We run press, forging and pallet halls at several sites, and our own crews maintain everything in them.
We need a floor-standing six-axis industrial robot arm that moves heavy parts between machines and pallets.

1. It carries 210 kg, gripper included, with a reach of 2687 mm from its vertical turning axis to the centre of its wrist.
2. We buy 300 a year. Our price aim is 38,000 euros each, without the control cabinet.
3. It swings through at least 300° on its foot. The three main axes reach at least 75°/s, and the wrist axes at least 110°/s.
4. It returns to a taught position within ±0.3 mm.
5. Our grippers have the face of ISO 9409-1-125-6-M10.
6. The foot fits a floor area of 900 x 800 mm and takes M24 anchors. The arm weighs at most 1400 kg, so that our hall cranes can set it.
7. The last 900 mm of the arm, wrist included, enters machine openings 400 mm wide and 300 mm high. The air there holds dust and oil mist.
8. The cabinet comes from another supplier. It has six 400 V servo drives and 24 V brake outputs. The load must stay where it is when power fails.
9. A failed motor must come off without any other drive or joint being taken apart. Afterwards the arm must find its stored positions without new teaching.
10. If one of the three main axes overruns its travel at full speed, we don't want to replace a main part of the arm.

The designer's answer:

**What 210 kg asks of the joints**

1. The payload weighs 210 x 9.81 = 2060 N. With the arm stretched it hangs 1.075 + 1.227 + 0.222 = 2.52 m from the shoulder, which is 5.2 kN m. With the arm's own weight the shoulder sees about 9.9 kN m (an estimate, to be tested). With the forearm level, the elbow sees 2060 x 1.424 = 2.9 kN m from the payload, and about 4.3 kN m in all.

2. The reach is split into 385 mm from the turning axis to the shoulder, a lower arm of 1075, and 1227 from elbow to wrist centre (1202 along the forearm, 245 across). That makes 2687.

**Holding up the shoulder**

3. A drive that holds 9.9 kN m alone needs twice the rating of the 4.9 kN m reducer that suits the elbow. A counterweight half a metre behind the shoulder would need 6400 / (9.81 x 0.5) = 1300 kg, which breaks the mass limit. I use a spring balancer. It pulls on a crank of 230 mm behind the shoulder hub.

4. Three nested springs give 62 N/mm. The pull is 13.6 kN with the arm upright and 28.6 kN at 85° forward, where the lever is 225 mm: 6.4 kN m. The outer wire then sees 8 x 15,900 x 188 / (π x 22³) = 715 MPa, or about 830 on the inside of its coils, in wire of 1860 MPa tensile strength.

**Six drives from few sizes**

5. The price aim decides this: one 5 kW motor for axes 1 to 3, one 2.5 kW motor for axes 4 to 6, and four reducer frames, with axes 2 and 3 sharing one, and 4 and 5 another. All reducers are bought cycloidal units. Their main bearings serve as the joint bearings, so there are no slewing rings; only axis 5 has a further ball bearing, in its second cheek.

   - Axis 1: 32 N m x 176 = 5.6 kN m from the motor; rated 4.5, peak 12. The payload's inertia is 210 x 2.91² = 1780 kg m², so this axis is sized by acceleration.
   - Axis 2: needs about 4.65 kN m at the worst lean (estimate); rated 4.9. The motor gives 32 x 192.75 = 6.2.
   - Axis 3: needs about 4.3; rated 4.7. The motor gives 32 x 185 = 5.9.
   - Axes 4 and 5: the payload at the flange asks 2060 x 0.222 = 0.46; rated 1.3. The motors give 12 x 140 = 1.7.
   - Axis 6: rated 0.75, which holds the payload 0.75 / 2.06 = 0.36 m off its axis.

6. The lower arm takes 33 M12 screws at each reducer. At 60 kN a screw and friction of 0.12 they hold 23 kN m, against the peak of 12.25.

7. Motor 1 stands upright beside the turning axis and drives a hollow reducer through 22 and 104 teeth. A coaxial motor would block the way of the cables.

**A slim forearm**

8. Motors at the wrist would need cables in the machine opening. Their 34.5 kg about a metre further out would also add 0.34 kN m to the elbow, which has only 0.4 to spare. So the three wrist motors sit at the elbow, behind the forearm, and drive three concentric shafts. Forearm and wrist carry no cable.

9. The outer shaft drives reducer 4. The middle shaft reaches reducer 5 by a mitre pair. The inner one reaches reducer 6 by two mitre pairs and a spur pair. Splines join shafts and wrist, so the wrist comes off as a unit.

10. The spur pairs in the elbow housing have 37:61, 43:55 and 49:49 teeth of module 2, all on 98 mm centres. Each pinion passes the wheels behind its own with at least 2 mm to spare (98 - 57 - 39, and 98 - 51 - 45), so each motor comes out alone.

**Overrun without a broken casting**

11. Axes 1 to 3 meet five steel posts with polyurethane sleeves, 3° past their travel. A post's neck of 35 mm bends fully at 35³/6 x 950 MPa = 6.8 kN m, or about 115 kN at the sleeve. The posts are turned from bar that is hardened and tempered to that yield strength of 950 MPa, since ordinary 42CrMo4 bar over 40 mm thick is only sure of 650. Axis 1 at its peak pushes with 12 / 0.325 = 37 kN, and axis 3 with its load (12 + 4.3) / 0.198 = 82 kN. That stays below the full bend, though the neck's skin yields from about 68 kN. A crash at speed can bend it, and the post is then driven out and replaced.

**Iron, aluminium and the price**

12. Welded links would need cutting, welding and stress relief on every arm; a casting pattern is paid for once and used 300 times a year. The links are sand cast, all but the forearm in ductile iron. Of the pieces we make, aluminium, which costs more, is kept for those beyond the elbow, where mass costs torque: forearm, wrist collar, neck cartridge and gear cover. The wrist's other castings stay iron.

**Cables, grease and dirt**

13. Two cable trunks rise through a tube of 89 mm bore in axis 1 and twist ±165° over 1.2 m between two cleats. Leads to motors 3 to 6 run in a conduit inside the lower arm and end at the elbow.

14. O-rings, lip seals and a rod wiper close the joints. Every reducer and gear room has an inlet and an outlet for grease.

15. The cell that keeps the encoders' turn counts sits outside the connector plate under its own cover, so it is changed with the 400 V room shut.

**Making**

- Base, carousel, lower arm, elbow housing, wrist body, wrist head, angle housing, gear case, balancer barrel, front plate and rod eye: ductile iron, sand cast with draft, cored where hollow, then machined.
- Forearm and gear cover: A356, sand cast and machined.
- Shafts, pins, posts, drawbar and tool flange: 42CrMo4, turned. The inner stub is 16MnCr5.
- Spur gears: 16MnCr5, turned, hobbed, case-hardened and ground.
- Flat plates and brackets: S235, laser cut, bent where needed.
- Wrist collar and neck cartridge (6061-T6), cable tube, piston and side cartridges (C45), guide bushes (phosphor bronze), spring guide (HDPE): turned.
- Springs: coiled, ground, shot-peened and preset.
- Battery cover: PA12, printed, since 300 a year don't pay for a mould.
- Drain pipe: copper, sawn to length. Battery board: FR4, etched and fitted with its components.
- Bought: motors, reducers, mitre gears, bearings, seals, connectors and screws.

**Assembly and service**

1. Fit the cable tube, drain, cleat and connector plate to the base.
2. Bolt reducer 1 under the carousel, press in the post of axis 1, lower all onto the base, and screw up from below.
3. Add the junction box, motor 1, reducer 2, motor 2 and the posts of axis 2, then the lower arm.
4. Close the balancer in a press. Hang it on its trunnions and pin it to the crank with the arm upright.
5. On a bench, give the elbow housing reducer 3, its posts, motor 3, and the forearm with its shafts. Bolt it to the lower arm.
6. Fit reducer 4 and the collar. Shim the wrist's mitre gears, then slide the wrist on while turning the shafts by hand until the splines enter.
7. Fit the wrist motors, pull in the harness, grease, and zero the axes.

Before any of motors 2 to 6 comes off, the links beyond it must be propped, because the brake leaves with the motor. For motor 2 the lower arm must also be tied, since the balancer can lift it when the arm carries no load.

**Check against the brief**

1. Payload: to be tested. With its centre at the flange, axis 2 needs 4.65 of its 4.9 kN m, but that is an estimate without the harness. Missed with the centre more than about 100 mm ahead of the flange. For such loads axis 2 needs a larger reducer, and beyond 0.4 / 2.06 = 0.19 m axis 3 does too, within the 125 kg that the mass limit leaves. Stronger springs would gain little, since they push the load down when the arm leans back. Question to the buyer: how far ahead does the centre of the heaviest load lie? Reach: missed by 4 mm. The links add up to 2687, but the lower arm stops at 85°, which leaves 2683 measured level. The lower arm must become 5 mm longer: 385 + 1080 x sin 85° + 1227 = 2688. Its run through the whole travel of axis 2, with the balancer's springs and piston, has to be worked out first.
2. Price: not costed. Shared motors and reducer frames, iron castings and laser-cut plates serve it. Before release, quotes must be added up against the 38,000 euros.
3. Swing: met, 330° of 300°. Speed: met on the wrist axes, 125°/s on the slowest against 110. The slowest main axis is set to 85°/s against 75, which its motor reaches at 2730 of its 3000 rpm, but this isn't shown with the full load: lifting it that fast asks 4650 x 1.48 = 6.9 kW of a 5 kW motor, and 75°/s still asks 6.1. The motor's short-time torque at 2400 rpm must be checked before release; if it is under 24 N m plus losses, axes 2 and 3 need a larger motor.
4. Repeatability: to be tested.
5. Tool face: met, six M10 and a 10 mm pin hole on a 125 mm circle.
6. Foot: met, 818 x 700 mm of 900 x 800, with eight holes for M24. Mass: met, 1250 kg of 1400, with about 25 kg of harness to add.
7. Opening: met with the wrist straight and axis 4 at zero, 332 mm wide and 236 high. Missed with axis 4 turned by 90°, when the 332 mm stand upright in an opening of 300. Question to the buyer: must the wrist ever enter turned? If so, it has to lose more than 32 mm of its width, which asks for a new layout of the head. Sealing against dust and oil: to be tested.
8. Supply: met in voltage, with 400 V motors and 24 V brakes. Question to the buyer: do the drives give axes 1 to 3 their 46 A peak, and read the encoders? Holding without power: to be tested; brake 2 must hold 4650 / 192.75 = 24 N m.
9. Motor change: met. The wrist pinions clear by 2 mm, pinion 1 (72 mm) leaves through its 104 mm well, and motors 2 and 3 slide out of their reducers' inputs. Finding positions: missed on axes 1 to 3 with plain gauge pins, and to be tested on axes 4 to 6. Each axis has a gauge-pin reference. On axis 4 a 6 mm pin lies in a slot in the collar and slides into the dowel hole in reducer 4's flange. Play of 0.05 mm at its radius of 102 mm is 0.05 x 222 / 102 = 0.11 mm at the flange with the wrist bent. On axis 2 the same play at 200 mm is 0.05 x 2524 / 200 = 0.63 mm at full stretch, beyond the ±0.3 mm, and axes 1 and 3 exceed it too. These three need references without play, such as expanding pins. The pointer and its mark only bring the axis near its zero: 0.2 mm misread at their radius of 116 mm would be 0.4 mm at the flange.
10. Overrun: to be tested. The socket mouths may yield locally. Their pressure at 115 kN has to be worked out first; if a new post would sit loose, they need steel bushes.

Weak spots:

- Axis 2 has only 0.25 kN m in hand, and each 100 mm that the load's centre lies ahead of the flange takes 0.2 of it. This stays open until the estimate is redone with the harness.
- The balancer gives almost no torque with the arm upright.
- Axis 6 has the longest gear train, so its backlash depends on the shimming and must be measured.
- Turning axis 4 moves motors 5 and 6, turning axis 5 moves motor 6, and the controller must correct for both.
- The seal on the outer shaft runs at 6 m/s, so it is FKM on a hardened track.

The model that follows still has the lower arm of 1075 mm, references for plain gauge pins on axes 1 to 3, the 4.9 kN m reducers on axes 2 and 3, and the wrist 332 mm wide. The arm and the references of axes 1 to 3 hold up its release. So do the reducers, unless the buyer's heaviest load has its centre within about 100 mm of the flange; the width of the wrist does so only if the buyer needs it to enter turned.

design.py (build123d, millimetres) builds the pieces and their assembly, and ends with product, the parts list, where each made piece names the folder of its shop programs. Part 1 of 6:

FILE: design.py
"""Six-axis arm for 210 kg at 2687 mm, with a spring balancer and three wrist motors behind the elbow."""

import math
from functools import cache
from typing import NamedTuple

from build123d import *


# ---------------------------------------------------------------- faces, patterns and features


def polar(radius, angle):
    return radius * math.cos(math.radians(angle)), radius * math.sin(math.radians(angle))


def ring(radius, count, start=0):
    return [polar(radius, start + 360 * k / count) for k in range(count)]


def three_groups(*rows):
    """A reducer's output screws: three groups between its cranks. A row is (radius, count, pitch angle)."""
    return [polar(radius, group + pitch * (k - (count - 1) / 2)) for group in (0, 120, 240) for radius, count, pitch in rows for k in range(count)]


def both(points):
    """Points and their mirror images about the first axis."""
    return [*points, *((a, -b, *rest) for a, b, *rest in reversed(points))]


# Faces of a link, named for the way they look: its x runs along the link, its y across the robot.
def near(y, x=0, z=0):
    return Plane((x, y, z), (1, 0, 0), (0, -1, 0))


def far(y, x=0, z=0):
    return Plane((x, y, z), (1, 0, 0), (0, 1, 0))


def ahead(x, y=0, z=0):
    return Plane((x, y, z), (0, 1, 0), (1, 0, 0))


def behind(x, y=0, z=0):
    return Plane((x, y, z), (0, 1, 0), (-1, 0, 0))


def above(z, x=0, y=0):
    return Plane((x, y, z), (1, 0, 0), (0, 0, 1))


def below(z, x=0, y=0):
    return Plane((x, y, z), (1, 0, 0), (0, 0, -1))


def clocked(face, angle):
    return Plane(face.location * Rot(0, 0, angle))


def flipped(face):
    return Plane(face.origin, face.x_dir, -face.z_dir)


def radial(radius, z, angle=0):
    """The face tangent to a round piece whose axis is Z."""
    return Plane((*polar(radius, angle), z), (0, 0, 1), (*polar(1, angle), 0))


STOCK = 3  # left on a casting where it is machined
DRAFT, WALL_DRAFT = 1.5, 1  # degrees: of bosses and cores, and of long walls
ARROW_H, ARROW_DRAFT = 2, 25  # of the cast arrowheads that show which way an axis turns
LEAD_IN = 0.8  # chamfer at the mouth of a milled seat
EDGE_BREAK = 0.5  # chamfer on the cut edges that a hand meets
BEVEL = 1  # what is left of a cast chamfer round a face that is machined
NOSE_ANGLE, LIP_BITE = 20, 0.5  # of the cone that leads a seal onto its shaft; off the diameter of a sealing ring's lip
DRILL_POINT = 140
SLIP = 0.04  # off the diameter of a spigot, whose seat is H7
CENTRING = 0.1  # off the diameter of a turned spigot whose seat is circled with an end mill
LOOSE = 0.2  # off the diameter of a spigot that need not run true
PRESS = 0.02  # on the diameter of a pressed seat
SNUG = 0.01  # on the diameter of a ball bearing's turned seat
FREE_KEY = 0.12  # on the width of the keyway of a pinion that is clamped on its shaft
BACKLASH = 0.06  # of the module


class Thread(NamedTuple):
    pitch: float
    tap_drill: float
    clearance: float
    head: float
    key: float
    counterbore: float


METRIC = {  # ISO 261 coarse threads, ISO 273 holes, ISO 4762 heads
    3: Thread(0.5, 2.5, 3.4, 5.5, 2.5, 6.5),
    4: Thread(0.7, 3.3, 4.5, 7, 3, 8),
    6: Thread(1, 5, 6.6, 10, 5, 11),
    8: Thread(1.25, 6.8, 9, 13, 6, 14),
    10: Thread(1.5, 8.5, 11, 16, 8, 18),
    12: Thread(1.75, 10.2, 13.5, 18, 10, 20),
    16: Thread(2, 14, 17.5, 24, 14, 26),
}
WASHERS = {8: (8.4, 16, 1.6), 12: (13, 24, 2.5)}  # ISO 7089: bore, outside, thickness


class Holes(NamedTuple):
    """Drilled holes in a face. They may be tapped, reamed, flat-bottomed or counterbored (sink: diameter, depth)."""

    on: Plane
    spots: list
    d: float
    depth: float
    through: bool = False
    tap: float = 0
    tap_depth: float = 0
    pitch: float = 0
    ream: bool = False
    flat: bool = False
    sink: tuple = ()

    def mouths(self, depth=0):
        """Its edges in a face that lies so far below its own."""
        return Mouths(self.on.offset(-depth), self.spots, self.sink[0] if self.sink else self.tap or self.d)

    def exits(self):
        """Its edges where it comes through."""
        return Mouths(flipped(self.on.offset(-self.depth)), [(x, -y) for x, y in self.spots], self.tap or self.d)


def tapped(on, spots, size, depth, through=False, pitch=0):
    """Tapped holes; a blind one is drilled three pitches deeper than its thread."""
    drill, pitch = (size - pitch, pitch) if pitch else (METRIC[size].tap_drill, METRIC[size].pitch)
    return Holes(on, spots, drill, depth if through else depth + 3 * pitch, through, size, depth, pitch)


class Bore(NamedTuple):
    """A round seat or face milled into a casting: cored is the diameter that is open already, stock stands above the face."""

    on: Plane
    d: float
    depth: float = 0
    cored: float = 0
    stock: float = 0
    lead: float = 0


def faced(on, d, cored=0, stock=STOCK):
    return Bore(on, d, 0, cored, stock)


def seat(on, d, depth, cored=None):
    return Bore(on, d, depth, d - 2 * STOCK if cored is None else cored, 0, LEAD_IN)


class Land(NamedTuple):
    """A ring machined on the back of a flange, for the heads of its screws."""

    on: Plane
    inner: float
    outer: float
    stock: float = STOCK


class Flat(NamedTuple):
    """A face milled right across, between two corners; corner is the radius of a rounded pad."""

    on: Plane
    low: tuple
    high: tuple
    stock: float = STOCK
    corner: float = 0


class Rim(NamedTuple):
    """The broken edge round a machined boss or flange."""

    on: Plane
    d: float


class Mouths(NamedTuple):
    """The broken edges of holes in a face."""

    on: Plane
    spots: list
    d: float


class Bolts(NamedTuple):
    """Socket cap screws whose heads bear on a face, and the holes that they need. grip is the clamped thickness."""

    size: int
    length: float
    head: Plane
    spots: list
    grip: float

    def clear(self, sunk=0):
        thread = METRIC[self.size]
        return Holes(self.head.offset(sunk), self.spots, thread.clearance, self.grip + sunk, True, sink=(thread.counterbore, sunk) if sunk else ())

    def tapped(self, through=0):
        depth = through or math.ceil(self.length - self.grip + 1.5 * METRIC[self.size].pitch)
        return tapped(self.head.offset(-self.grip), self.spots, self.size, depth, bool(through))

    def seen_from(self, face):
        """The same screws in the coordinates of a piece that stands on that face."""
        return self._replace(head=Plane(face.location.inverse() * self.head.location))

    def places(self):
        return [self.head.location * Pos(*spot) for spot in self.spots]


class Dowel(NamedTuple):
    """A dowel that is pressed into a face, stands proud of it, and clocks the piece that comes onto it."""

    d: float
    length: float
    proud: float
    on: Plane
    spot: tuple

    def seat(self):
        return Holes(self.on, [self.spot], self.d, self.length - self.proud + 1, ream=True)

    def socket(self):
        return Holes(flipped(self.on), [(self.spot[0], -self.spot[1])], self.d, self.proud + 1, ream=True)

    def seen_from(self, face):
        return self._replace(on=Plane(face.location.inverse() * self.on.location))

    def place(self):
        """Its X points away from the middle of the face."""
        return self.on.location * Pos(*self.spot, self.proud - self.length) * Rot(0, 0, math.degrees(math.atan2(self.spot[1], self.spot[0])))


LARGE_DOWEL, SMALL_DOWEL = (10, 24, 12), (6, 16, 5)  # diameter, length, and how far it stands proud
# A dowel beside a spigot is a diamond pin: it bears across the line to the spigot, and gives 0.25 each way along that line
DIAMOND_PLAY, DIAMOND_LAND, DIAMOND_FLANK = 0.1, 0.2, 30  # off its head's diameter; the lands, as a share of it; degrees
DOWEL_SLIP, DOWEL_POSITION = 0.02, 0.03  # for two round dowels: the oversize reamer of the piece that comes onto them, and the zone of each hole


def gauge_hole(on, spot, d, depth, through=False):
    """Takes a gauge pin when an axis is set to zero: the pin enters the next link's hole, or touches its peg or pin."""
    return Holes(on, [spot], d, depth, through, ream=True)


class Round(NamedTuple):
    """A turned piece along Z from start: steps are (diameter, end); grooves, and undercuts in the bore, are (diameter, from, to).
    nose is (z, diameter): the end that leads a seal's lip on. cove is (z, radius): the rounded corner of a shoulder."""

    start: float
    outside: list
    inside: list = ()
    grooves: list = ()
    edge: float = 0.5
    undercuts: list = ()
    nose: tuple = (None, 0)
    cove: tuple = (None, 0)

    @property
    def end(self):
        return self.outside[-1][1]

    def contour(self, inner=False):
        """(radius, z) along the outside or the bore, with every outer corner chamfered."""
        steps, way = (self.inside or [(0, self.end)], -1) if inner else (self.outside, 1)
        points, begin = [], self.start
        for k, (d, end) in enumerate(steps):
            drops = [way * (d - steps[n][0]) / 2 if 0 <= n < len(steps) else math.inf for n in (k - 1, k + 1)]
            cuts = [(self.edge, self.edge) if d and drop > 2 * self.edge else (0, 0) for drop in drops]
            if self.nose[0] in (begin, end) and not inner:
                drop = (d - self.nose[1]) / 2
                cuts[self.nose[0] == end] = drop, drop / math.tan(math.radians(NOSE_ANGLE))
            (rise, first), (fall, last) = cuts
            points += [(d / 2 - way * rise, begin)] * bool(first) + [(d / 2, begin + first), (d / 2, end - last)] + [(d / 2 - way * fall, end)] * bool(last)
            begin = end
        return points


class Key(NamedTuple):
    """A parallel key, DIN 6885 A, on the +X side of a shaft; z is its middle, and play its room in the hub."""

    shaft: float
    z: float
    length: float
    width: float
    height: float
    sunk: float
    play: float = SLIP

    @property
    def floor(self):
        return self.shaft / 2 - self.sunk

    @property
    def seat(self):
        """Its P9 seat in the shaft."""
        return self._replace(width=self.width - PRESS)

    @property
    def roof(self):
        return self.floor + self.height + 0.3


class Gear(NamedTuple):
    """Involute teeth of 20 degrees, of a spur gear or a spline, from z = 0 to width."""

    module: float
    teeth: int
    width: float

    @property
    def tip(self):
        return self.module * (self.teeth + 2)

    @property
    def root(self):
        return self.module * (self.teeth - 2.5)

    @property
    def socket(self):
        """Bore and root diameter of the splined socket that it slides into."""
        return round(self.module * (self.teeth - 1.8), 1), self.module * (self.teeth + 2.4)

    @property
    def backlash(self):
        return BACKLASH * self.module

    def meshing(self, mate, toward=0, phase=0):
        """The angle of the mate's first tooth, when it lies toward an angle from this gear, whose own is at phase."""
        return (toward + 180 + ((toward - phase) * self.teeth + 180) / mate.teeth) % (360 / mate.teeth)


def outline(corners, on=Plane.XY):
    """A sketch of a polygon; a corner's third number rounds it."""
    with BuildSketch(on) as sketch:
        with BuildLine():
            Polyline([corner[:2] for corner in corners], close=True)
        make_face()
        for x, y, radius in (corner for corner in corners if len(corner) == 3):
            fillet(sketch.vertices().sort_by_distance((x, y, 0))[0], radius)
    return sketch.sketch


def half_section(corners, on=Plane.XY):
    """A sketch of (radius, height) corners, to revolve about the normal of a face."""
    return outline(corners, Plane(on.origin, on.x_dir, -on.y_dir))


def normal(face):
    return Axis(face.origin, face.z_dir)


def turned_section(shape):
    with BuildSketch(Plane.XZ) as sketch:
        with BuildLine():
            Polyline(shape.contour() + shape.contour(inner=True)[::-1], close=True)
        make_face()
        if shape.cove[1]:
            fillet(sketch.vertices().filter_by(lambda corner: abs(corner.Y - shape.cove[0]) < 1e-6).sort_by(Axis.X)[0], shape.cove[1])
        for d, begin, end in shape.grooves:
            with Locations((d / 2, begin)):
                Rectangle(d, end - begin, align=Align.MIN, mode=Mode.SUBTRACT)
        for d, begin, end in shape.undercuts:
            with Locations((0, begin)):
                Rectangle(d / 2, end - begin, align=Align.MIN, mode=Mode.SUBTRACT)
    return sketch.sketch


def disc(d, on, x=0, y=0):
    with BuildSketch(on) as sketch:
        with Locations((x, y)):
            Circle(d / 2)
    return sketch.sketch


def egg(radius, tip, reach, on):
    """A sketch of a circle drawn out along X to a smaller one, reach away."""
    lean = math.degrees(math.acos((radius - tip) / reach))
    big, small = Vector(polar(radius, lean)), Vector(polar(tip, lean)) + Vector(reach, 0)
    with BuildSketch(on) as sketch:
        with BuildLine():
            ThreePointArc(big, (-radius, 0), (big.X, -big.Y))
            Line((big.X, -big.Y), (small.X, -small.Y))
            ThreePointArc((small.X, -small.Y), (reach + tip, 0), small)
            Line(small, big)
        make_face()
    return sketch.sketch


def eared(corners, centre, radius, on):
    """A sketch of a polygon whose first and last sides run on, tangent, round an ear."""
    touches = []
    for (x, y, *_), side in ((corners[0], -1), (corners[-1], 1)):
        away = Vector(x, y) - Vector(centre)
        turn = math.degrees(math.atan2(away.Y, away.X) + side * math.acos(radius / away.length))
        touches.append(Vector(centre) + Vector(polar(radius, turn)))
    with BuildSketch(on) as sketch:
        add(outline([(touches[0].X, touches[0].Y), *corners, (touches[1].X, touches[1].Y)]))
        with Locations(centre):
            Circle(radius)
    return sketch.sketch


def slab(sketch, thickness, edge):
    """A cast wall: the sketch extruded, with the edges of both faces rounded."""
    with BuildPart() as wall:
        extrude(sketch, thickness)
        way = sketch.faces()[0].normal_at()
        fillet([e for face in wall.faces().filter_by(Axis((0, 0, 0), way)) for e in face.edges()], edge)
    return wall.part


def drafted(sketch, up, down, edge=0):
    """A cast wall whose sketch lies in the parting: it is drawn out to both sides with draft, and edge rounds its two faces."""
    parting = Plane(sketch.faces()[0])
    with BuildPart() as wall:
        for reach in filter(None, (up, -down)):
            with BuildPart() as half:
                extrude(sketch, reach)
                draft(half.faces().filter_by(normal(parting), reverse=True), parting, math.copysign(WALL_DRAFT, reach))
        if edge:
            fillet(wall.faces().filter_by(normal(parting)).edges(), edge)
    return wall.part


def draft_over(length):
    return length * math.tan(math.radians(WALL_DRAFT))


def hole_tool(holes):
    radius, entry = holes.d / 2, 0.5
    corners = [(0, entry)]
    if holes.sink:
        corners += [(holes.sink[0] / 2, entry), (holes.sink[0] / 2, -holes.sink[1]), (radius, -holes.sink[1])]
    elif holes.tap and not holes.through:
        corners += [(holes.tap / 2, entry), (holes.tap / 2, -holes.tap_depth), (radius, -holes.tap_depth)]
    else:
        radius = (holes.tap or holes.d) / 2
        corners += [(radius, entry)]
    floor = holes.depth + entry * holes.through
    point = 0 if holes.through or holes.flat else radius / math.tan(math.radians(DRILL_POINT / 2))
    with BuildPart() as tool:
        revolve(half_section(corners + [(radius, -floor), (0, -floor - point)]), Axis.Z)
    return tool.part


def bore_tool(bore):
    radius, top = bore.d / 2, bore.stock + 1
    mouth = [(radius + bore.lead, top), (radius + bore.lead, 0), (radius, -bore.lead)] if bore.lead else [(radius, top)]
    with BuildPart() as tool:
        revolve(half_section([(0, top), *mouth, (radius, -bore.depth), (0, -bore.depth)]), Axis.Z)
    return tool.part


def break_tool(d, way):
    """A ring that chamfers a round edge: way is 1 round a boss, and -1 in a hole."""
    radius, over = d / 2, 0.5
    corners = [(radius - way * (EDGE_BREAK + over), over), (radius + way * over, over), (radius + way * over, -EDGE_BREAK - over)]
    with BuildPart() as tool:
        revolve(half_section(corners), Axis.Z)
    return tool.part


def machine(*features):
    """Cuts faces, seats, holes and chamfers out of the part that is being built."""
    for feature in features:
        if isinstance(feature, Holes):
            with Locations(*(feature.on.location * Pos(*spot) for spot in feature.spots)):
                add(hole_tool(feature), mode=Mode.SUBTRACT)
        elif isinstance(feature, Bore):
            with Locations(feature.on):
                add(bore_tool(feature), mode=Mode.SUBTRACT)
        elif isinstance(feature, Rim):
            with Locations(feature.on):
                add(break_tool(feature.d, 1), mode=Mode.SUBTRACT)
        elif isinstance(feature, Mouths):
            with Locations(*(feature.on.location * Pos(*spot) for spot in feature.spots)):
                add(break_tool(feature.d, -1), mode=Mode.SUBTRACT)
        elif isinstance(feature, Land):
            inner, outer = feature.inner / 2, feature.outer / 2
            revolve(half_section([(inner, 0), (outer, 0), (outer, feature.stock + 1), (inner, feature.stock + 1)], feature.on), normal(feature.on), mode=Mode.SUBTRACT)
        else:
            with Locations(feature.on.location * Pos(*feature.low)):
                Box(feature.high[0] - feature.low[0], feature.high[1] - feature.low[1], feature.stock + 1, align=Align.MIN, mode=Mode.SUBTRACT)


def block(low, high, mode=Mode.ADD):
    with Locations(low):
        Box(*(b - a for a, b in zip(low, high)), align=Align.MIN, mode=mode)


def rod(d, begin, end, mode=Mode.ADD, at=(0, 0)):
    with Locations((*at, (begin + end) / 2)):
        Cylinder(d / 2, abs(end - begin), mode=mode)


# ---------------------------------------------------------------- axes and pose

SHOULDER_X, SHOULDER_Z = 385, 600
ARM_LENGTH = 1075
FOREARM_OFFSET = 245
FOREARM_LENGTH = 1202
HAND_LENGTH = 222
ARM_LEAN, FOREARM_PITCH, HEAD_DROOP = 25, 19.5, 5
RANGE_1, RANGE_4, RANGE_5, RANGE_6 = 165, 360, 120, 360
ARM_FORWARD, ARM_BACK = 85, 50  # from upright
FOREARM_DOWN, FOREARM_UP = 80, 150  # from square to the lower arm

FLOOR = Location()
ARM = Pos(SHOULDER_X, 0, SHOULDER_Z) * Rot(0, -90 - ARM_LEAN, 0)
ELBOW = ARM * Pos(ARM_LENGTH, 0, 0) * Rot(0, 90 + ARM_LEAN - FOREARM_PITCH, 0)
FOREARM = ELBOW * Pos(0, 0, FOREARM_OFFSET)
WRIST = FOREARM * Pos(FOREARM_LENGTH, 0, 0)
HEAD = WRIST * Rot(0, HEAD_DROOP, 0)
ALONG = ahead(0)  # lays a round piece's Z along its link


# ---------------------------------------------------------------- bought drives


class Reducer(NamedTuple):
    """A two-stage cycloidal reducer. Its output face is z = 0, and it lies toward -z."""

    flange: float
    spigot: float
    length: float
    flange_at: float
    flange_thick: float
    input: float
    case_size: int
    case_spots: list
    output_size: int
    output_spots: list
    dowel: tuple
    dowel_spot: tuple

    @property
    def carrier(self):
        return 2 * round(0.41 * self.spigot)

    @property
    def back(self):
        return self.flange_at + self.flange_thick

    @property
    def land(self):
        """Length of the spigot that pilots the case."""
        return min(round(0.14 * self.length) + 2, self.length - self.back)

    @property
    def bore(self):
        return 2 * round(0.45 * self.spigot)

    @property
    def crank_circle(self):
        return (self.carrier + self.input) / 4

    @property
    def crank(self):
        return round(0.16 * (self.carrier - self.input))

    @property
    def pillar(self):
        return round(0.28 * (self.carrier - self.input))

    @property
    def o_ring(self):
        return round(self.spigot - 2 * O_DEPTH)

    @property
    def o_ring_at(self):
        return -self.back - self.land / 2

    @property
    def face_ring(self):
        """Bore of the O-ring in the output face, which keeps the grease from the screw holes."""
        return self.input + (self.carrier - self.input) // 4

    @property
    def channels(self):
        """Where the grease passes from its back to its output face, beside the input shaft."""
        return ring((self.input + GREASE_CHANNEL) / 2 - 1, 3)

    def span(self, front, rear):
        """From and to in z, for two shares of the length."""
        return -rear * self.length, -front * self.length

    def case_bolts(self, output, length):
        return Bolts(self.case_size, length, output.offset(-self.flange_at), self.case_spots, self.flange_thick)

    def output_bolts(self, output, length, grip):
        return Bolts(self.output_size, length, output.offset(grip), self.output_spots, grip)

    def case_seat(self, output):
        return seat(output.offset(-self.back), self.spigot, self.land + 2)

    def output_seat(self, output, cored):
        return seat(flipped(output.offset(-PILOT)), self.carrier, PILOT, cored)

    def cored(self, front, floor):
        """Radii and depths behind the output face of the core round its case: stock in the seat, and room beyond it."""
        seat_end, radius = self.back + self.land, self.spigot / 2
        return [(radius - STOCK - 1, front), (radius - STOCK, seat_end - STOCK), (radius + 1, seat_end + 1), (radius, floor)]

    def case_dowel(self, output):
        return Dowel(*self.dowel, output.offset(-self.back), (math.hypot(*self.case_spots[0]), 0))

    def output_dowel(self, output):
        return Dowel(*self.dowel, flipped(output), self.dowel_spot)


class Plug(NamedTuple):
    """An angled round plug that screws onto a motor's socket."""

    thread: float
    pitch: float
    d: float
    axis: float
    reach: float


class Motor(NamedTuple):
    """An AC servo motor with brake and absolute encoder. Its flange face is z = 0, and its shaft points to +z."""

    frame: float
    length: float
    spigot: float
    pilot: float
    flange: float
    bolt_circle: float
    bolt: int
    shaft: float
    shaft_length: float
    key: Key
    power: Plug
    grams: float

    @property
    def shoulder(self):
        """Where a pinion stops on its shaft."""
        return math.ceil(self.pilot) + 1

    @property
    def pinion_key(self):
        return self.key._replace(play=FREE_KEY)

    @property
    def shaft_thread(self):
        """DIN 332 D, in the end of its shaft."""
        return tapped(above(self.shaft_length), [(0, 0)], self.bolt, math.ceil(2.3 * self.bolt))

    @property
    def room(self):
        return self.frame - 20

    @property
    def magnets(self):
        return self.frame / 2

    @property
    def bearing(self):
        return 2 * self.shaft + 2

    @property
    def o_ring(self):
        return round(self.spigot) + 6

    def span(self, front, rear):
        """From and to in z, for two shares of the length."""
        return -rear * self.length, -front * self.length

    def bolts(self, mount, length):
        """mount is the face that the motor stands on."""
        return Bolts(self.bolt, length, mount.offset(self.flange), ring(self.bolt_circle / 2, 4, 45), self.flange)


PILOT = 4  # depth of the recess that centres a link on a reducer's output
BASE_REDUCER = Reducer(460, 400, 155, 103, 30, 136, 12, ring(215, 24, 7.5), 16, ring(146, 18, 10), LARGE_DOWEL, (146, 0))
ARM_REDUCER = Reducer(325, 284, 145, 50, 30, 56, 12, ring(152, 24, 7.5), 12, three_groups((106, 7, 11.5), (82, 4, 15.5)), LARGE_DOWEL, polar(106, 60))
WRIST_REDUCER = Reducer(222, 184, 84, 30, 18, 52, 8, ring(102, 16, 11.25), 8, three_groups((66, 4, 16), (50, 3, 20)), SMALL_DOWEL, polar(66, 60))
TOOL_REDUCER = Reducer(184, 150, 64, 10, 14, 24, 8, ring(83.5, 12, 15), 8, ring(52, 6, 20) + ring(52, 6, 40), SMALL_DOWEL, (48, 0))
RATIOS = {1: 37.3, 2: 192.75, 3: 185, 4: 85, 5: 111, 6: 93}
SMALL_PLUG, LARGE_PLUG = Plug(23, 1, 28, 20, 42), Plug(40, 1.5, 46, 30, 66)  # M23 and M40
MAIN_MOTOR = Motor(180, 265, 114.3, 3.2, 20, 200, 12, 35, 79, Key(35, 44, 60, 10, 8, 5), LARGE_PLUG, 26000)  # 5 kW, 32 N m, 88 N m peak
WRIST_MOTOR = Motor(130, 225, 110, 6, 12, 145, 8, 24, 65, Key(24, 37, 50, 8, 7, 4), SMALL_PLUG, 11500)  # 2.5 kW, 12 N m, 36 N m peak
REDUCER_FLANGES, REDUCER_BEARINGS = ((0, 0.34), (0.66, 0.84)), ((0.2, 0.33), (0.68, 0.81))  # shares of a reducer's length
REDUCER_DISCS, REDUCER_CRANK, REDUCER_PLANETS = ((0.35, 0.495), (0.505, 0.65)), 0.22, (0.86, 0.97)
ECCENTRIC, INPUT_NOSE, LIP_SQUEEZE, GREASE_CHANNEL = 1.5, -20, 0.12, 8
MOTOR_CAVE, MOTOR_BEARINGS = (0.1, 0.64, 0.7, 0.97), ((0.04, 0.1), (0.64, 0.7))  # shares of a motor's length
MOTOR_STACK, MOTOR_BRAKE, MOTOR_ENCODER = (0.17, 0.57), (0.7, 0.84), (0.84, 0.94)
MAIN_MOTOR_SCREW, WRIST_MOTOR_SCREW = 35, 25
MOTOR_GAP, SHAFT_END_GAP = 33, 3  # from the back of an arm reducer to its motor's flange, and from the motor's shaft to the floor of its socket
SOCKET_H, SOCKET_SPREAD = 8, 25  # power and encoder sockets on a motor's side
SOCKET_AT = (0.55, 0.86)  # along the motor's length
O_CORD, O_DEPTH, O_WIDTH = 3, 2.4, 4.1  # O-ring and its groove
GREASE_PLUG, GREASE_PITCH, GREASE_PLUG_LENGTH = 12, 1.5, 10  # DIN 906 M12 x 1.5
NIPPLE_THREAD, NIPPLE = 6, (7, 3, 5.5, 2.5)  # DIN 71412 A: across flats, height of the hexagon, length of the thread, bore
NIPPLE_HEAD, NIPPLE_BALL = [(0, 0), (3, 0), (2.45, 1.4), (2.45, 2.8), (3.25, 3.8), (3.25, 4.9), (1.6, 7.5), (0, 7.5)], 0.9
SEAL_CASE = [(0.93, 0), (1, 0.1), (1, 0.9), (0.93, 1), (0.76, 1), (0.72, 0.95), (0.72, 0.28)]  # a shaft seal's section, in shares of its height and width
SEAL_LIP = [(0.3, 0.28), (0.25, 0.42), (0.3, 0.56), (0.3, 0.76), (0.36, 0.8), (0.36, 0.88), (0.3, 0.95), (0.23, 0.95), (0, 0.72), (0.205, 0.28), (0.22, 0)]
SEAL_SPRING, DUST_LIP = (0.34, 0.66, 0.07), [(0.25, 0.02), (0.25, 0.2), (0, 0.1), (0, 0.04)]
END_WASHERS = {MAIN_MOTOR: (13, 45, 5), WRIST_MOTOR: (8.4, 32, 5)}  # clamp a pinion against its shaft's shoulder: bore, outside, thickness

# Axes 1 to 3 meet a buffered post three degrees past each end of their range. It holds the drive's peak and the arm's weight.
# In a crash at speed its neck bends at 6.8 kN m, as the weakest link, and takes up to 6 kJ; it is in plain view, and is driven out and replaced
STOP_D, STOP_NECK, STOP_COLLAR, STOP_COVE, STOP_BOSS = 45, 35, 3, 7, 90
STOP_POST = Round(-84, [(STOP_D + 2 * PRESS, 0), (STOP_NECK + 2 * STOP_COVE + 3, STOP_COLLAR), (STOP_NECK, 84)], edge=1, cove=(STOP_COLLAR, STOP_COVE))
STOP_BUFFER = (STOP_NECK - 0.5, 65, STOP_POST.end - 40, STOP_POST.end)  # bore, outside, from, to
STOP_SPOT, STOP_GAP, STOP_PAST = 54, 54, 3  # the face round a socket, how far from it a lug ends, and the degrees past the range
STOP_CORED = 36  # the waist of a socket as cast


def grease_port(on, spots, wall):
    return tapped(on, spots, GREASE_PLUG, wall, True, GREASE_PITCH)


def nipple_hole(on, spot, depth):
    """Tapped for a grease nipple, and drilled on as its way."""
    return tapped(on, [spot], NIPPLE_THREAD, 8)._replace(depth=depth)


def stop_socket(on, cored=STOP_CORED):
    return faced(on, STOP_SPOT), seat(on, STOP_D, 4 - STOP_POST.start, cored)


def pinion_bolt(motor, pinion, length):
    """In a motor's coordinates: the screw in the end of its shaft, for a pinion of a length."""
    head = motor.shoulder + pinion + END_WASHERS[motor][2]
    return Bolts(motor.bolt, length, above(head), [(0, 0)], head - motor.shaft_length)


# ---------------------------------------------------------------- base

PAD_H, FOOT_H = 5, 30
FOOT = both([(-388, -265, 20), (-336, -350, 20), (388, -350, 20), (430, -290, 20)])
FOOT_PADS = [(-400, -183, 205), (30, 75, 312), (281, 445, 205)]  # from x, to x, inner y
NECK_R, NECK_TOP, WELL_R = 257, 264, 238
DECK_PLATE = (107, 135)  # underside and top of the plate that carries reducer 1
BASE_CONE = [(0, FOOT_H - 10), (345, FOOT_H - 10), (345, FOOT_H), (326, FOOT_H, 18), (268, 178, 22), (NECK_R + 1, 182), (NECK_R - 1, NECK_TOP, 4), (WELL_R + 2, NECK_TOP, 4), (WELL_R - 1, DECK_PLATE[1] - 2, 8), (182, DECK_PLATE[1] - 2, 3), (180, DECK_PLATE[1] + PILOT + STOCK), (0, DECK_PLATE[1] + PILOT + STOCK)]
BASE_CAVE = [(0, -STOCK), (298, -STOCK), (296, FOOT_H), (268, DECK_PLATE[0], 16), (172, DECK_PLATE[0]), (170, DECK_PLATE[0] - STOCK), (47, DECK_PLATE[0] - STOCK), (47, 150), (0, 150)]
HOOD = [(FOOT_H - 10, -381, 192), (168, -302, 182)]  # over the connectors: z, rear x, half width
HOOD_FRONT, HOOD_CORNER, HOOD_WALL = -120, 24, 18
PANEL_X, PANEL_Z, PANEL_WALL = -290, 77, 18
PANEL_RECESS, PANEL_WINDOW = (324, 94), (280, 58)
ANCHORS = both([(-345, 240), (-275, 305), (345, 305), (390, 240)])  # M24 anchors
ANCHOR_D, ANCHOR_FACE = 26, (50, 2)
FLOOR_PINS, FLOOR_PIN_D = [(-215, -320), (300, 322)], 20
JACK_HOLES = both([(-172, 326), (200, 322)])  # M10: they hold the casting on the mill, and take levelling screws
OUTPUT_1 = below(DECK_PLATE[1])
OUTPUT_BOLTS_1 = BASE_REDUCER.output_bolts(OUTPUT_1, 55, DECK_PLATE[1] - DECK_PLATE[0])
CASE_BOLTS_1 = BASE_REDUCER.case_bolts(OUTPUT_1, 50)
TUBE_D = 100
CABLE_TUBE = Round(DECK_PLATE[0] - 8, [(112, DECK_PLATE[0]), (TUBE_D + 4 * PRESS, DECK_PLATE[1]), (TUBE_D, 372)], [(88.9, 372)], edge=1)
LINER = (CABLE_TUBE.inside[0][0] + 4 * PRESS, 82, 99, 20, 8)  # a bell-mouthed bush in each end of the tube: outside, bore, flange, shank, lip

# The post of axis 1 hangs under the far side of the carousel, and meets a lug on the outside of the base from either side
STOP_1_R, STOP_1_ANGLE, STOP_1_Z = 325, 74, 262
STOP_1_AT = polar(STOP_1_R, STOP_1_ANGLE)
STOP_1 = below(STOP_1_Z, *STOP_1_AT)
BASE_LUG_HALF = polar(STOP_1_R, RANGE_1 + STOP_PAST)[1] - STOP_BUFFER[1] / 2
BASE_LUG, BASE_LUG_TOP = both([(WELL_R + 6, BASE_LUG_HALF), (STOP_1_R + 17, BASE_LUG_HALF, 10)]), STOP_1_Z - STOP_GAP
PEG_AT, PEG_D, PEG_Z, PEG_LENGTH = (317, 0), 20, 213, 90  # it hangs under the carousel, and touches a gauge pin in the neck at the zero of axis 1
ZERO_1 = gauge_hole(ahead(NECK_R + 1), (PEG_AT[1] - PEG_D / 2 - 5, PEG_Z + 17), 10, 13)

# The grease of axis 1 goes in at the carousel's dome, and leaves under the reducer by a pipe to a plug in the base's wall
ELBOW_THREAD, ELBOW_BODY, ELBOW_AXIS, ELBOW_REACH, ELBOW_INSERT, ELBOW_BORE = (13.16, 1.337, 7), 18, 16.5, 27, 21, 7  # G1/4, for a 3/8 inch pipe
DRAIN_ANGLE, DRAIN_R, DRAIN_END, DRAIN_PAD, DRAIN_PIPE = 120, math.hypot(*BASE_REDUCER.channels[0]), 316, 40, (9.525, 1)  # the pipe's diameter and wall
DRAIN = clocked(below(DECK_PLATE[0], *polar(DRAIN_R, DRAIN_ANGLE)), -DRAIN_ANGLE)
DRAIN_MOUTH = radial(DRAIN_END, DECK_PLATE[0] - ELBOW_AXIS, DRAIN_ANGLE)
DRAIN_PLUG_DEPTH = GREASE_PLUG_LENGTH + 4 * GREASE_PITCH
DRAIN_LENGTH = DRAIN_END - DRAIN_PLUG_DEPTH - DRAIN_R - ELBOW_REACH + ELBOW_INSERT - 5
BASE_PORT = tapped(DRAIN_MOUTH, [(0, 0)], GREASE_PLUG, GREASE_PLUG_LENGTH + 3, pitch=GREASE_PITCH)
DRAIN_HOLES = [
    Holes(DRAIN, [(0, 0)], 11.8, DECK_PLATE[1] - DECK_PLATE[0], True),
    Holes(DRAIN, [(0, 0)], 11.8, 12, False, ELBOW_THREAD[0], ELBOW_THREAD[2] + 2, ELBOW_THREAD[1]),
    Holes(DRAIN_MOUTH, [(0, 0)], round(DRAIN_PIPE[0] + 0.1, 1), 46, True),
]

# The two trunks are loose bundles of torsion-rated cores in a sleeve. They twist freely over 1.2 m between two cleats: one under the deck,
# within reach through the connectors' window, and one over the carousel
POWER_TRUNK_D, DATA_TRUNK_D, CABLE_PLAY = 28, 16, 0.4
TRUNK_CLAMP, TRUNK_LANES, TRUNK_SPOTS = (24, 104, 60), (-22, 26), both([(0, 43)])  # a cleat's size; where the trunks and its screws pass it
TRUNK_SPACER = (13, 100, 12, 16)  # across flats, height, stud, tapped
TRUNK_BOSS_TOP = clocked(above(362, -80, 85), -45)
TRUNK_CLAMPS = above(DECK_PLATE[0] - TRUNK_CLAMP[2] / 2, -172, -34), TRUNK_BOSS_TOP.offset(TRUNK_SPACER[1] + TRUNK_CLAMP[2] / 2)
TRUNK_BOLTS = [Bolts(8, 70, middle.offset(TRUNK_CLAMP[2] / 2), TRUNK_SPOTS, TRUNK_CLAMP[2]) for middle in (flipped(TRUNK_CLAMPS[0]), TRUNK_CLAMPS[1])]
TRUNK_SPACER_HOLES = tapped(TRUNK_BOSS_TOP, TRUNK_SPOTS, TRUNK_BOLTS[1].size, TRUNK_SPACER[2] + 2)

SHEET = 3.04
PANEL = behind(PANEL_X, 0, PANEL_Z)  # connector plate, its sockets and the battery board
PANEL_SIZE, PANEL_CORNER, PANEL_T = (310, 88), 8, 4.76
PANEL_BOLTS = Bolts(6, 12, PANEL.offset(PANEL_T), both([(-147, 36), (0, 37), (147, 36)]), PANEL_T)
POWER_SOCKET_AT, POWER_CUTOUT, POWER_FLANGE = -70, (108, 35), (140, 43)  # bulkhead housing of size 24B
DATA_SOCKET_AT, DATA_CUTOUT, DATA_FLANGE = 22, 28, 40
POWER_SOCKET, DATA_SOCKET = (behind(PANEL_X - PANEL_T, y, PANEL_Z) for y in (POWER_SOCKET_AT, DATA_SOCKET_AT))
POWER_SOCKET_BOLTS = Bolts(4, 8, PANEL.offset(PANEL_T + 4), [(POWER_SOCKET_AT + x, y) for x, y in both([(-65, 16), (65, 16)])], 4)
DATA_SOCKET_BOLTS = Bolts(4, 8, PANEL.offset(PANEL_T + 4), [(DATA_SOCKET_AT + x, y) for x, y in both([(-15.5, 15.5), (15.5, 15.5)])], 4)
SOCKET_OUT, SOCKET_IN = 28, 22  # how far the sockets stand out and reach in
EARTH_FACE, EARTH_SPOT, EARTH_WASHER = above(FOOT_H - ANCHOR_FACE[1], -215, 320), 32, WASHERS[8]  # a bare spot for the earth bond
EARTH_BOLT = Bolts(8, 16, EARTH_FACE.offset(EARTH_WASHER[2]), [(0, 0)], EARTH_WASHER[2])
BOARD_SIZE, BOARD_T, BOARD_CORNER, BOARD_AT = (74, 50), 1.6, 2, 100
STANDOFF_H, STANDOFF_FLATS, STANDOFF_STUD, STANDOFF_TAPPED = 8, 5.5, 4, 6
BOARD = behind(PANEL_X - PANEL_T - STANDOFF_H, BOARD_AT, PANEL_Z)  # outside the plate, so that the cell is changed with the 400 V room shut
BOARD_BOLTS = Bolts(3, 6, BOARD.offset(BOARD_T), both([(-32, 20), (32, 20)]), BOARD_T)
HOLDER_AT, HOLDER_HOLES, HOLDER_HOLE_D = (-26, 6), [(2.75, 6), (49.25, -6)], 2.6  # the AA cell holder: its plus pin, and its pegs from there
BOARD_SOCKET = (-21, -16)  # the header for the back-up lead
BACKUP_LEAD_D, GROMMET_AT, GROMMET = 3, (55, BOARD_SOCKET[1]), (7, 10, 7.8, 1.5)  # the grommet's hole, rim and bead, and the height of these two
BATTERY_COVER_AT, BATTERY_COVER, BATTERY_COVER_WALL = 94, (94, 60, 36), 2
BATTERY_COVER_FACE = behind(PANEL_X - PANEL_T, BATTERY_COVER_AT, PANEL_Z)
BATTERY_COVER_BOLTS = Bolts(4, 8, BATTERY_COVER_FACE.offset(4), both([(0, 36)]), 4)
PANEL_TAPPED = [
    tapped(above(PANEL_T), POWER_SOCKET_BOLTS.spots + DATA_SOCKET_BOLTS.spots + [(BATTERY_COVER_AT + x, y) for x, y in BATTERY_COVER_BOLTS.spots], 4, PANEL_T, True),
    tapped(above(PANEL_T), [(BOARD_AT + x, y) for x, y in BOARD_BOLTS.spots], 3, PANEL_T, True),
]

BASE_UNDERSIDE = [
    *(Flat(below(0), (x0, min(y, side * 355)), (x1, max(y, side * 355))) for x0, x1, inner in FOOT_PADS for side in (1, -1) for y in [side * (inner - 2)]),
    faced(below(DECK_PLATE[0]), 346, 94),
    Holes(below(0), [(x, -y) for x, y in FLOOR_PINS], FLOOR_PIN_D, FOOT_H, True, ream=True),
    Mouths(below(0), [(x, -y) for x, y in FLOOR_PINS], FLOOR_PIN_D),
    Mouths(below(0), ANCHORS, ANCHOR_D),
]
BASE_TOP = [
    faced(above(DECK_PLATE[1] + PILOT), 368, 94),
    BASE_REDUCER.output_seat(OUTPUT_1, 94),
    BASE_REDUCER.output_dowel(OUTPUT_1).seat(),
    Bore(above(DECK_PLATE[1]), TUBE_D, DECK_PLATE[1] - DECK_PLATE[0] + 1, 94),
    OUTPUT_BOLTS_1.clear()._replace(on=above(DECK_PLATE[1])),
    Holes(above(FOOT_H), ANCHORS, ANCHOR_D, FOOT_H, True),
    *(faced(above(FOOT_H - ANCHOR_FACE[1], *spot), ANCHOR_FACE[0], 0, ANCHOR_FACE[1]) for spot in ANCHORS),
    faced(EARTH_FACE, EARTH_SPOT, 0, ANCHOR_FACE[1]),
    Mouths(above(FOOT_H), ANCHORS, ANCHOR_FACE[0]),
    Mouths(above(FOOT_H - ANCHOR_FACE[1]), ANCHORS, ANCHOR_D),
    Mouths(EARTH_FACE.offset(ANCHOR_FACE[1]), [(0, 0)], EARTH_SPOT),
    Mouths(above(FOOT_H), FLOOR_PINS, FLOOR_PIN_D),
]
BASE_JACKS = tapped(above(FOOT_H), JACK_HOLES, 10, FOOT_H - PAD_H, True)
BASE_DRILLED = [PANEL_BOLTS.tapped(), EARTH_BOLT.tapped(), ZERO_1, TRUNK_BOLTS[0].tapped(), *DRAIN_HOLES, BASE_PORT, BASE_JACKS.mouths(), BASE_JACKS.exits()]

# ---------------------------------------------------------------- balancer: x runs from its trunnions to the crank pin

BALANCER_Y = -160
TRUNNION_X, TRUNNION_Z = -340, 608
CRANK_R = 230
CRANK_AT = (ARM * Pos(0, BALANCER_Y, CRANK_R)).position
TRUNNION_AT = Vector(TRUNNION_X, BALANCER_Y, TRUNNION_Z)
BALANCER = Location(Plane(TRUNNION_AT, CRANK_AT - TRUNNION_AT, (CRANK_AT - TRUNNION_AT).cross(Vector(0, 1, 0))))
BALANCER_LENGTH = (CRANK_AT - TRUNNION_AT).length
DRAWBAR = BALANCER * Pos(BALANCER_LENGTH, 0, 0)
BARREL_R, BARREL_BORE = 122, 109
BARREL_BOSS, BARREL_REAR, BARREL_NECK, BARREL_HEAD, BARREL_FRONT = -290, -276, 232, 290, 346
BARREL_OUTSIDE = [(0, BARREL_BOSS - STOCK), (62, BARREL_BOSS - STOCK), (65, BARREL_REAR - 1, 5), (BARREL_R, BARREL_REAR + 1, 14), (BARREL_R, BARREL_HEAD + 5), (0, BARREL_HEAD + 5)]
BARREL_INSIDE = [(0, BARREL_BOSS - 10), (30, BARREL_BOSS - 10), (30, BARREL_REAR + 15), (BARREL_BORE, BARREL_REAR + 15, 5), (BARREL_BORE, BARREL_FRONT + 10), (0, BARREL_FRONT + 10)]
HEAD_HALF, HEAD_CORNER = 124, 22  # the barrel's square head and its front plate
BARREL_PADS = [(-172, 1, 40, 8), (178, 1, 40, 8), (-72, -1, 30, 20)]  # x, side, diameter, height
TRUNNION_BOSS, TRUNNION_HALF = 84, 141
# Each pivot has a bronze bush with grease pockets, a nipple, and sealing rings whose lips look outward and let old grease out
BUSH, PIVOT_SEAL, PIVOT_NOSE = (40, 44, 20), (40, 47, 4), 38  # bore, outside, length; the tip of a pin
TRUNNION_DEPTH = PIVOT_SEAL[2] + BUSH[2] + 2
PLATE_T, PLATE_SPIGOT, SPIGOT_T, GUIDE_D, GUIDE_LENGTH, GUIDE_BORE = 22, 226, 8, 81, 150, 46
PLATE_BOLTS = Bolts(16, 50, ahead(BARREL_FRONT + PLATE_T), both([(-100, 100), (100, 100)]), PLATE_T)
CAP_D, CAP_T, CAP_VENT = 104, 4.76, 8
CAP_BOLTS = Bolts(6, 16, behind(BARREL_BOSS - CAP_T), ring(43, 4, 45), CAP_T)
BARREL_TURNED = [faced(ahead(BARREL_FRONT), 400), seat(ahead(BARREL_FRONT), PLATE_SPIGOT, SPIGOT_T + 2), faced(behind(BARREL_BOSS), 140)]
BARREL_RIM = Rim(behind(BARREL_BOSS), 125)
BARREL_DRILLED = [
    PLATE_BOLTS.tapped(),
    CAP_BOLTS.tapped(),
    *(tapped(above(BARREL_R + height, x), [(0, 0)], 12, 12) for x, side, d, height in BARREL_PADS if side > 0),  # for lifting eyes
]
BARREL_SIDES = near(-TRUNNION_HALF), far(TRUNNION_HALF)
BARREL_MILLED = [[faced(side, TRUNNION_BOSS + 4, 0, STOCK + 1), seat(side, *PIVOT_SEAL[1:], 0), Bore(side.offset(-PIVOT_SEAL[2]), BUSH[1], TRUNNION_DEPTH - PIVOT_SEAL[2])] for side in BARREL_SIDES]

# What moves in the barrel, measured back from the crank pin
BAR_D, BAR_THREAD, BAR_PITCH, BAR_THREADED = 38, 30, 2, 38
EYE_D, EYE_BUSH, EYE_SHANK, EYE_NECK, EYE_WAIST = 84, 40, -85, 50, 38
EYE_WIDTH = EYE_BUSH + 2 * PIVOT_SEAL[2]
EYE_SIDES, EYE_NIPPLE = (near(-EYE_WIDTH / 2), far(EYE_WIDTH / 2)), above(EYE_D / 2 - 2)
EYE_BUSH_GROOVE, EYE_BUSH_HOLE = (BUSH[0] + 1.6, -2.5, 2.5), 4
PISTON_CROWN, PISTON_SEAT = -635, -731
NUT_H, NUT_FLATS = 30, 46
BAR_SHOULDER = EYE_SHANK - NUT_H - 5  # behind the lock nut of the rod eye
SPRING_STEPS = ((163, 10), (114, 16))  # diameter and height of the steps on piston and front plate: each centres one spring and seats the next
SPRING_GUIDE = Round(0, [(160, 280)], [(153, SPRING_STEPS[0][1] + 2), (152, 280)], edge=1)  # a plastic pipe between the outer and the middle spring
BAR = Round(PISTON_CROWN - 54, [(BAR_THREAD, PISTON_CROWN), (BAR_D - 0.15, BAR_SHOULDER), (BAR_THREAD, EYE_SHANK + 35)], grooves=[(BAR_THREAD - 3, BAR_SHOULDER, BAR_SHOULDER + 5)], edge=1.5)
PISTON = Round(PISTON_SEAT - 16, [(208, PISTON_SEAT), *((d, PISTON_SEAT + rise) for d, rise in SPRING_STEPS), (GUIDE_D, PISTON_CROWN)], [(66, PISTON_CROWN - 20), (BAR_THREAD + 0.5, PISTON_CROWN)], edge=1)
PISTON_VENTS = Holes(above(PISTON_CROWN), ring(29.5, 2), 5, 20, True)
GUIDE_BUSH = Round(0, [(GUIDE_BORE + 4 * PRESS, 40)], [(BAR_D, 40)], undercuts=[(BAR_D + 2, 18, 22)])  # with a groove that holds grease

# A nipple on the front plate fills the room between the two guide bushes, and a wiper keeps grit off the bar
WIPER, PLATE_FRONT = (BAR_D, 48, 7), BARREL_FRONT + PLATE_T
PLATE_PARTING = BARREL_FRONT + 2 * BEVEL
FRONT_BUSH_AT = PLATE_FRONT - WIPER[2] - GUIDE_BUSH.end
PLATE_GROOVE = (68, FRONT_BUSH_AT - 6, FRONT_BUSH_AT)

PLATE_NIPPLE = nipple_hole(ahead(PLATE_FRONT), (0, 33), PLATE_FRONT - FRONT_BUSH_AT + 2)
EYE_MILLED = [[faced(side, EYE_D + 6), seat(side, *PIVOT_SEAL[1:], 36)] for side in EYE_SIDES]
EYE_BORE = Bore(EYE_SIDES[0].offset(-PIVOT_SEAL[2]), BUSH[1], EYE_WIDTH + STOCK - PIVOT_SEAL[2] + 1, 36)
EYE_GREASED = [Holes(EYE_NIPPLE.offset(STOCK), [(0, 0)], 12, STOCK, flat=True), nipple_hole(EYE_NIPPLE, (0, 0), (EYE_D - BUSH[1]) / 2)]
EYE_DRILLED = [Holes(behind(EYE_SHANK - STOCK), [(0, 0)], EYE_NECK, STOCK, flat=True), tapped(behind(EYE_SHANK), [(0, 0)], BAR_THREAD, 38, pitch=BAR_PITCH)]
SPRING_SEAT = BARREL_FRONT - SPIGOT_T
SPRING_FITTED = SPRING_SEAT - BALANCER_LENGTH - PISTON_SEAT
PLATE_STEPS = [(SPRING_GUIDE.inside[0][0] + 4 * PRESS, SPRING_STEPS[0][1]), SPRING_STEPS[1]]
PLATE_TURNED = Round(
    SPRING_SEAT - GUIDE_LENGTH,
    [(GUIDE_D, SPRING_SEAT - PLATE_STEPS[1][1]), (PLATE_STEPS[1][0], SPRING_SEAT - PLATE_STEPS[0][1]), (PLATE_STEPS[0][0], SPRING_SEAT), (PLATE_SPIGOT - LOOSE, BARREL_FRONT), (400, PLATE_FRONT)],
    [(GUIDE_BORE, PLATE_FRONT - WIPER[2]), (WIPER[1], PLATE_FRONT)],
    edge=LEAD_IN,
)


class Spring(NamedTuple):
    """A greased coil spring of silicon-chrome wire, with ground ends, shot-peened and preset; rise is the step that each end sits on."""

    outside: float
    wire: float
    coils: float
    free: float
    hand: str
    rise: float = 0
    grade: str = "60SiCrV7, hardened and tempered to 1860 MPa"

    @property
    def fitted(self):
        return SPRING_FITTED - 2 * self.rise


# Together 62 N/mm: 13.6 kN with the arm upright, and 28.6 kN with it fully forward
OUTER_SPRING = Spring(210, 22, 10.5, 810, "right")
MIDDLE_SPRING = Spring(148, 16, 14, 740, "left", SPRING_STEPS[0][1])
INNER_SPRING = Spring(106, 11, 20.5, 775, "right", SPRING_STEPS[1][1])

# ---------------------------------------------------------------- carousel

# It is cast on its side and parts at y = 0: its walls and plates are drafted from there, and what stands on its far side is drafted upward
DECK_Z = DECK_PLATE[1] + BASE_REDUCER.back
DECK_R, DECK_TOP, DOME_TOP, BOSS_TOP, CORE_JOINT = 235, 320, 352, 368, 295  # the cores over and under it meet at CORE_JOINT
DECK = [(0, DECK_Z - STOCK), (DECK_R - 1, DECK_Z - STOCK), (DECK_R, CORE_JOINT), (DECK_R - 1, DECK_TOP - 1, 10), (200, DECK_TOP + 1, 20), (172, DOME_TOP - 2, 30), (72, DOME_TOP + 2, 6), (70, BOSS_TOP - 1, 3), (0, BOSS_TOP + 2)]
GEAR_Z, CEILING = 312, 337
GEAR_CAVE = [(0, DECK_Z - 10), (197.5, DECK_Z - 10), (196, GEAR_Z - 16, 4), (166, GEAR_Z - 12), (165, CEILING, 5), (55, CEILING), (54, BOSS_TOP + 10), (0, BOSS_TOP + 10)]
TUBE_SEAL, SEAL_TOP = (TUBE_D, 120, 12), CEILING + 14
APRON, APRON_Z = [(-198, -336, 10), (68, -336, 10), (190, -130, 60), (190, 130, 60), (20, 372, 30), (-197, 372, 12), (-204, 0, 900)], (274, DECK_TOP - 1)
APRON_HOLES = tapped(above(DECK_TOP - 4), [(-172, -262), (40, -268), (-55, 340), (-30, 270)], 10, 38, True)  # they hold the casting on the mill, and take lifting eyes
BRACKET_T, BRACKET_EDGE, EAR_R = 40, 8, 58
BRACKET_Y, BEAM_Y = BALANCER_Y - TRUNNION_HALF - 2, BALANCER_Y + TRUNNION_HALF + 2  # their inner faces
BRACKET = [(-218, 404, 120), (-196, 352, 20), (-196, 284, 10), (66, 284, 10), (66, 360, 10)]
BEAM = [(240, 542, 10), (240, 704, 10), (4, 666, 900)]
OUTPUT_2_Y = -90
CASE_2 = near(OUTPUT_2_Y, SHOULDER_X, SHOULDER_Z)
CASE_BOLTS_2 = ARM_REDUCER.case_bolts(CASE_2, 50)
MOUNT_2 = far(OUTPUT_2_Y + ARM_REDUCER.length + MOTOR_GAP, SHOULDER_X, SHOULDER_Z)
MOTOR_BOLTS_2 = MAIN_MOTOR.bolts(MOUNT_2, MAIN_MOTOR_SCREW)
CHEEK_R, MOTOR_WALL = 186, 28
PEDESTAL = [(228, 273), (262, 273), (326, 285, 30), (SHOULDER_X + 124, SHOULDER_Z - 137), (SHOULDER_X, SHOULDER_Z), (237, 560), (232, 345, 16), (206, 345)]
PEDESTAL_FLARE = [(-100, 270), (200, 270), (200, 420, 14), (80, 486, 8), (80, 620), (-6, 620), (-6, 440, 20), (-50, 368, 30), (-100, 344, 14)]  # y, z
PEDESTAL_POCKET, POCKET_PARTING = [(260, 305, 12), (310, 307, 20), (440, 437, 8), (260, 500, 8)], 272  # the pedestal is a box, cored from its far end
POCKET_SECTION = [(220, 290), (-78, 290), (-78, 328, 6), (-36, 348, 40), (18, 440, 12), (120, 440, 10), (220, 384)]  # y, z
# A deep root spreads the pedestal's moment over the deck and its dome, and runs on under motor 1 to the stop post
ROOT, ROOT_Z = [(0, 256, 20), (-4, 120, 20), (106, 0, 60), (110, -200, 20), (170, -200, 40), (262, -100, 10), (266, 0, 900), (262, 200, 10), (182, 262, 20)], (DECK_Z + 2, 348)
EYE_PAD, EYE_PAD_SIZE = above(SHOULDER_Z + CHEEK_R + 32, SHOULDER_X - 34, 40), (90, 80, 10)  # the casting stands on it on the mill; it takes a lifting eye
PEG_FACE = below(281, *PEG_AT)
PEG_BOSS = [(0, 0), (23, -1), (24, -24), (0, -24)]
SHOULDER_STOP_Y, SHOULDER_STOP_R, SHOULDER_STOP_ANGLES = -15, 218, (222, 130)  # forward, backward
SHOULDER_STOPS = [near(SHOULDER_STOP_Y, SHOULDER_X + x, SHOULDER_Z + z) for x, z in (polar(SHOULDER_STOP_R, angle) for angle in SHOULDER_STOP_ANGLES)]
SHOULDER_STOP_ROOT, SHOULDER_STOP_REACH = 70, 68  # each boss is an egg, whose broad end lies in the wall of the cup
ZERO_2_ANGLE, ZERO_2_R, ZERO_EAR, ZERO_EAR_T = 80, 200, 36, 24  # the lower arm's lug for the backward stop faces this ear when the arm leans 15 degrees back
ZERO_2 = gauge_hole(clocked(near(SHOULDER_STOP_Y + 8, SHOULDER_X, SHOULDER_Z), ZERO_2_ANGLE), (ZERO_2_R, 0), 10, ZERO_EAR_T, True)
CENTRE_GEAR, PINION_1 = Gear(3, 104, 20), Gear(3, 22, 22)
MOTOR_1_ANGLE = 60
MOTOR_1_AT = polar(CENTRE_GEAR.module * (CENTRE_GEAR.teeth + PINION_1.teeth) / 2, MOTOR_1_ANGLE)
MOUNT_1 = above(393, *MOTOR_1_AT)
MOTOR_BOLTS_1 = MAIN_MOTOR.bolts(MOUNT_1, MAIN_MOTOR_SCREW)
MOTOR_TOWER, MOTOR_ARM, MOTOR_PAD, MOTOR_PAD_CORNER = 146, 44, 188, 32  # a round tower with an arm under each screw, and the square that is milled on it
PINION_POCKET, PINION_WELL = 108, 30
CENTRE_KEY = Key(BASE_REDUCER.input, DECK_PLATE[1] - GEAR_Z - CENTRE_GEAR.width / 2, CENTRE_GEAR.width - 1, 14, 9, 5)
CENTRE_GEAR_BLANK = Round(0, [(CENTRE_GEAR.tip, CENTRE_GEAR.width)], [(BASE_REDUCER.input, CENTRE_GEAR.width)], edge=0.8)
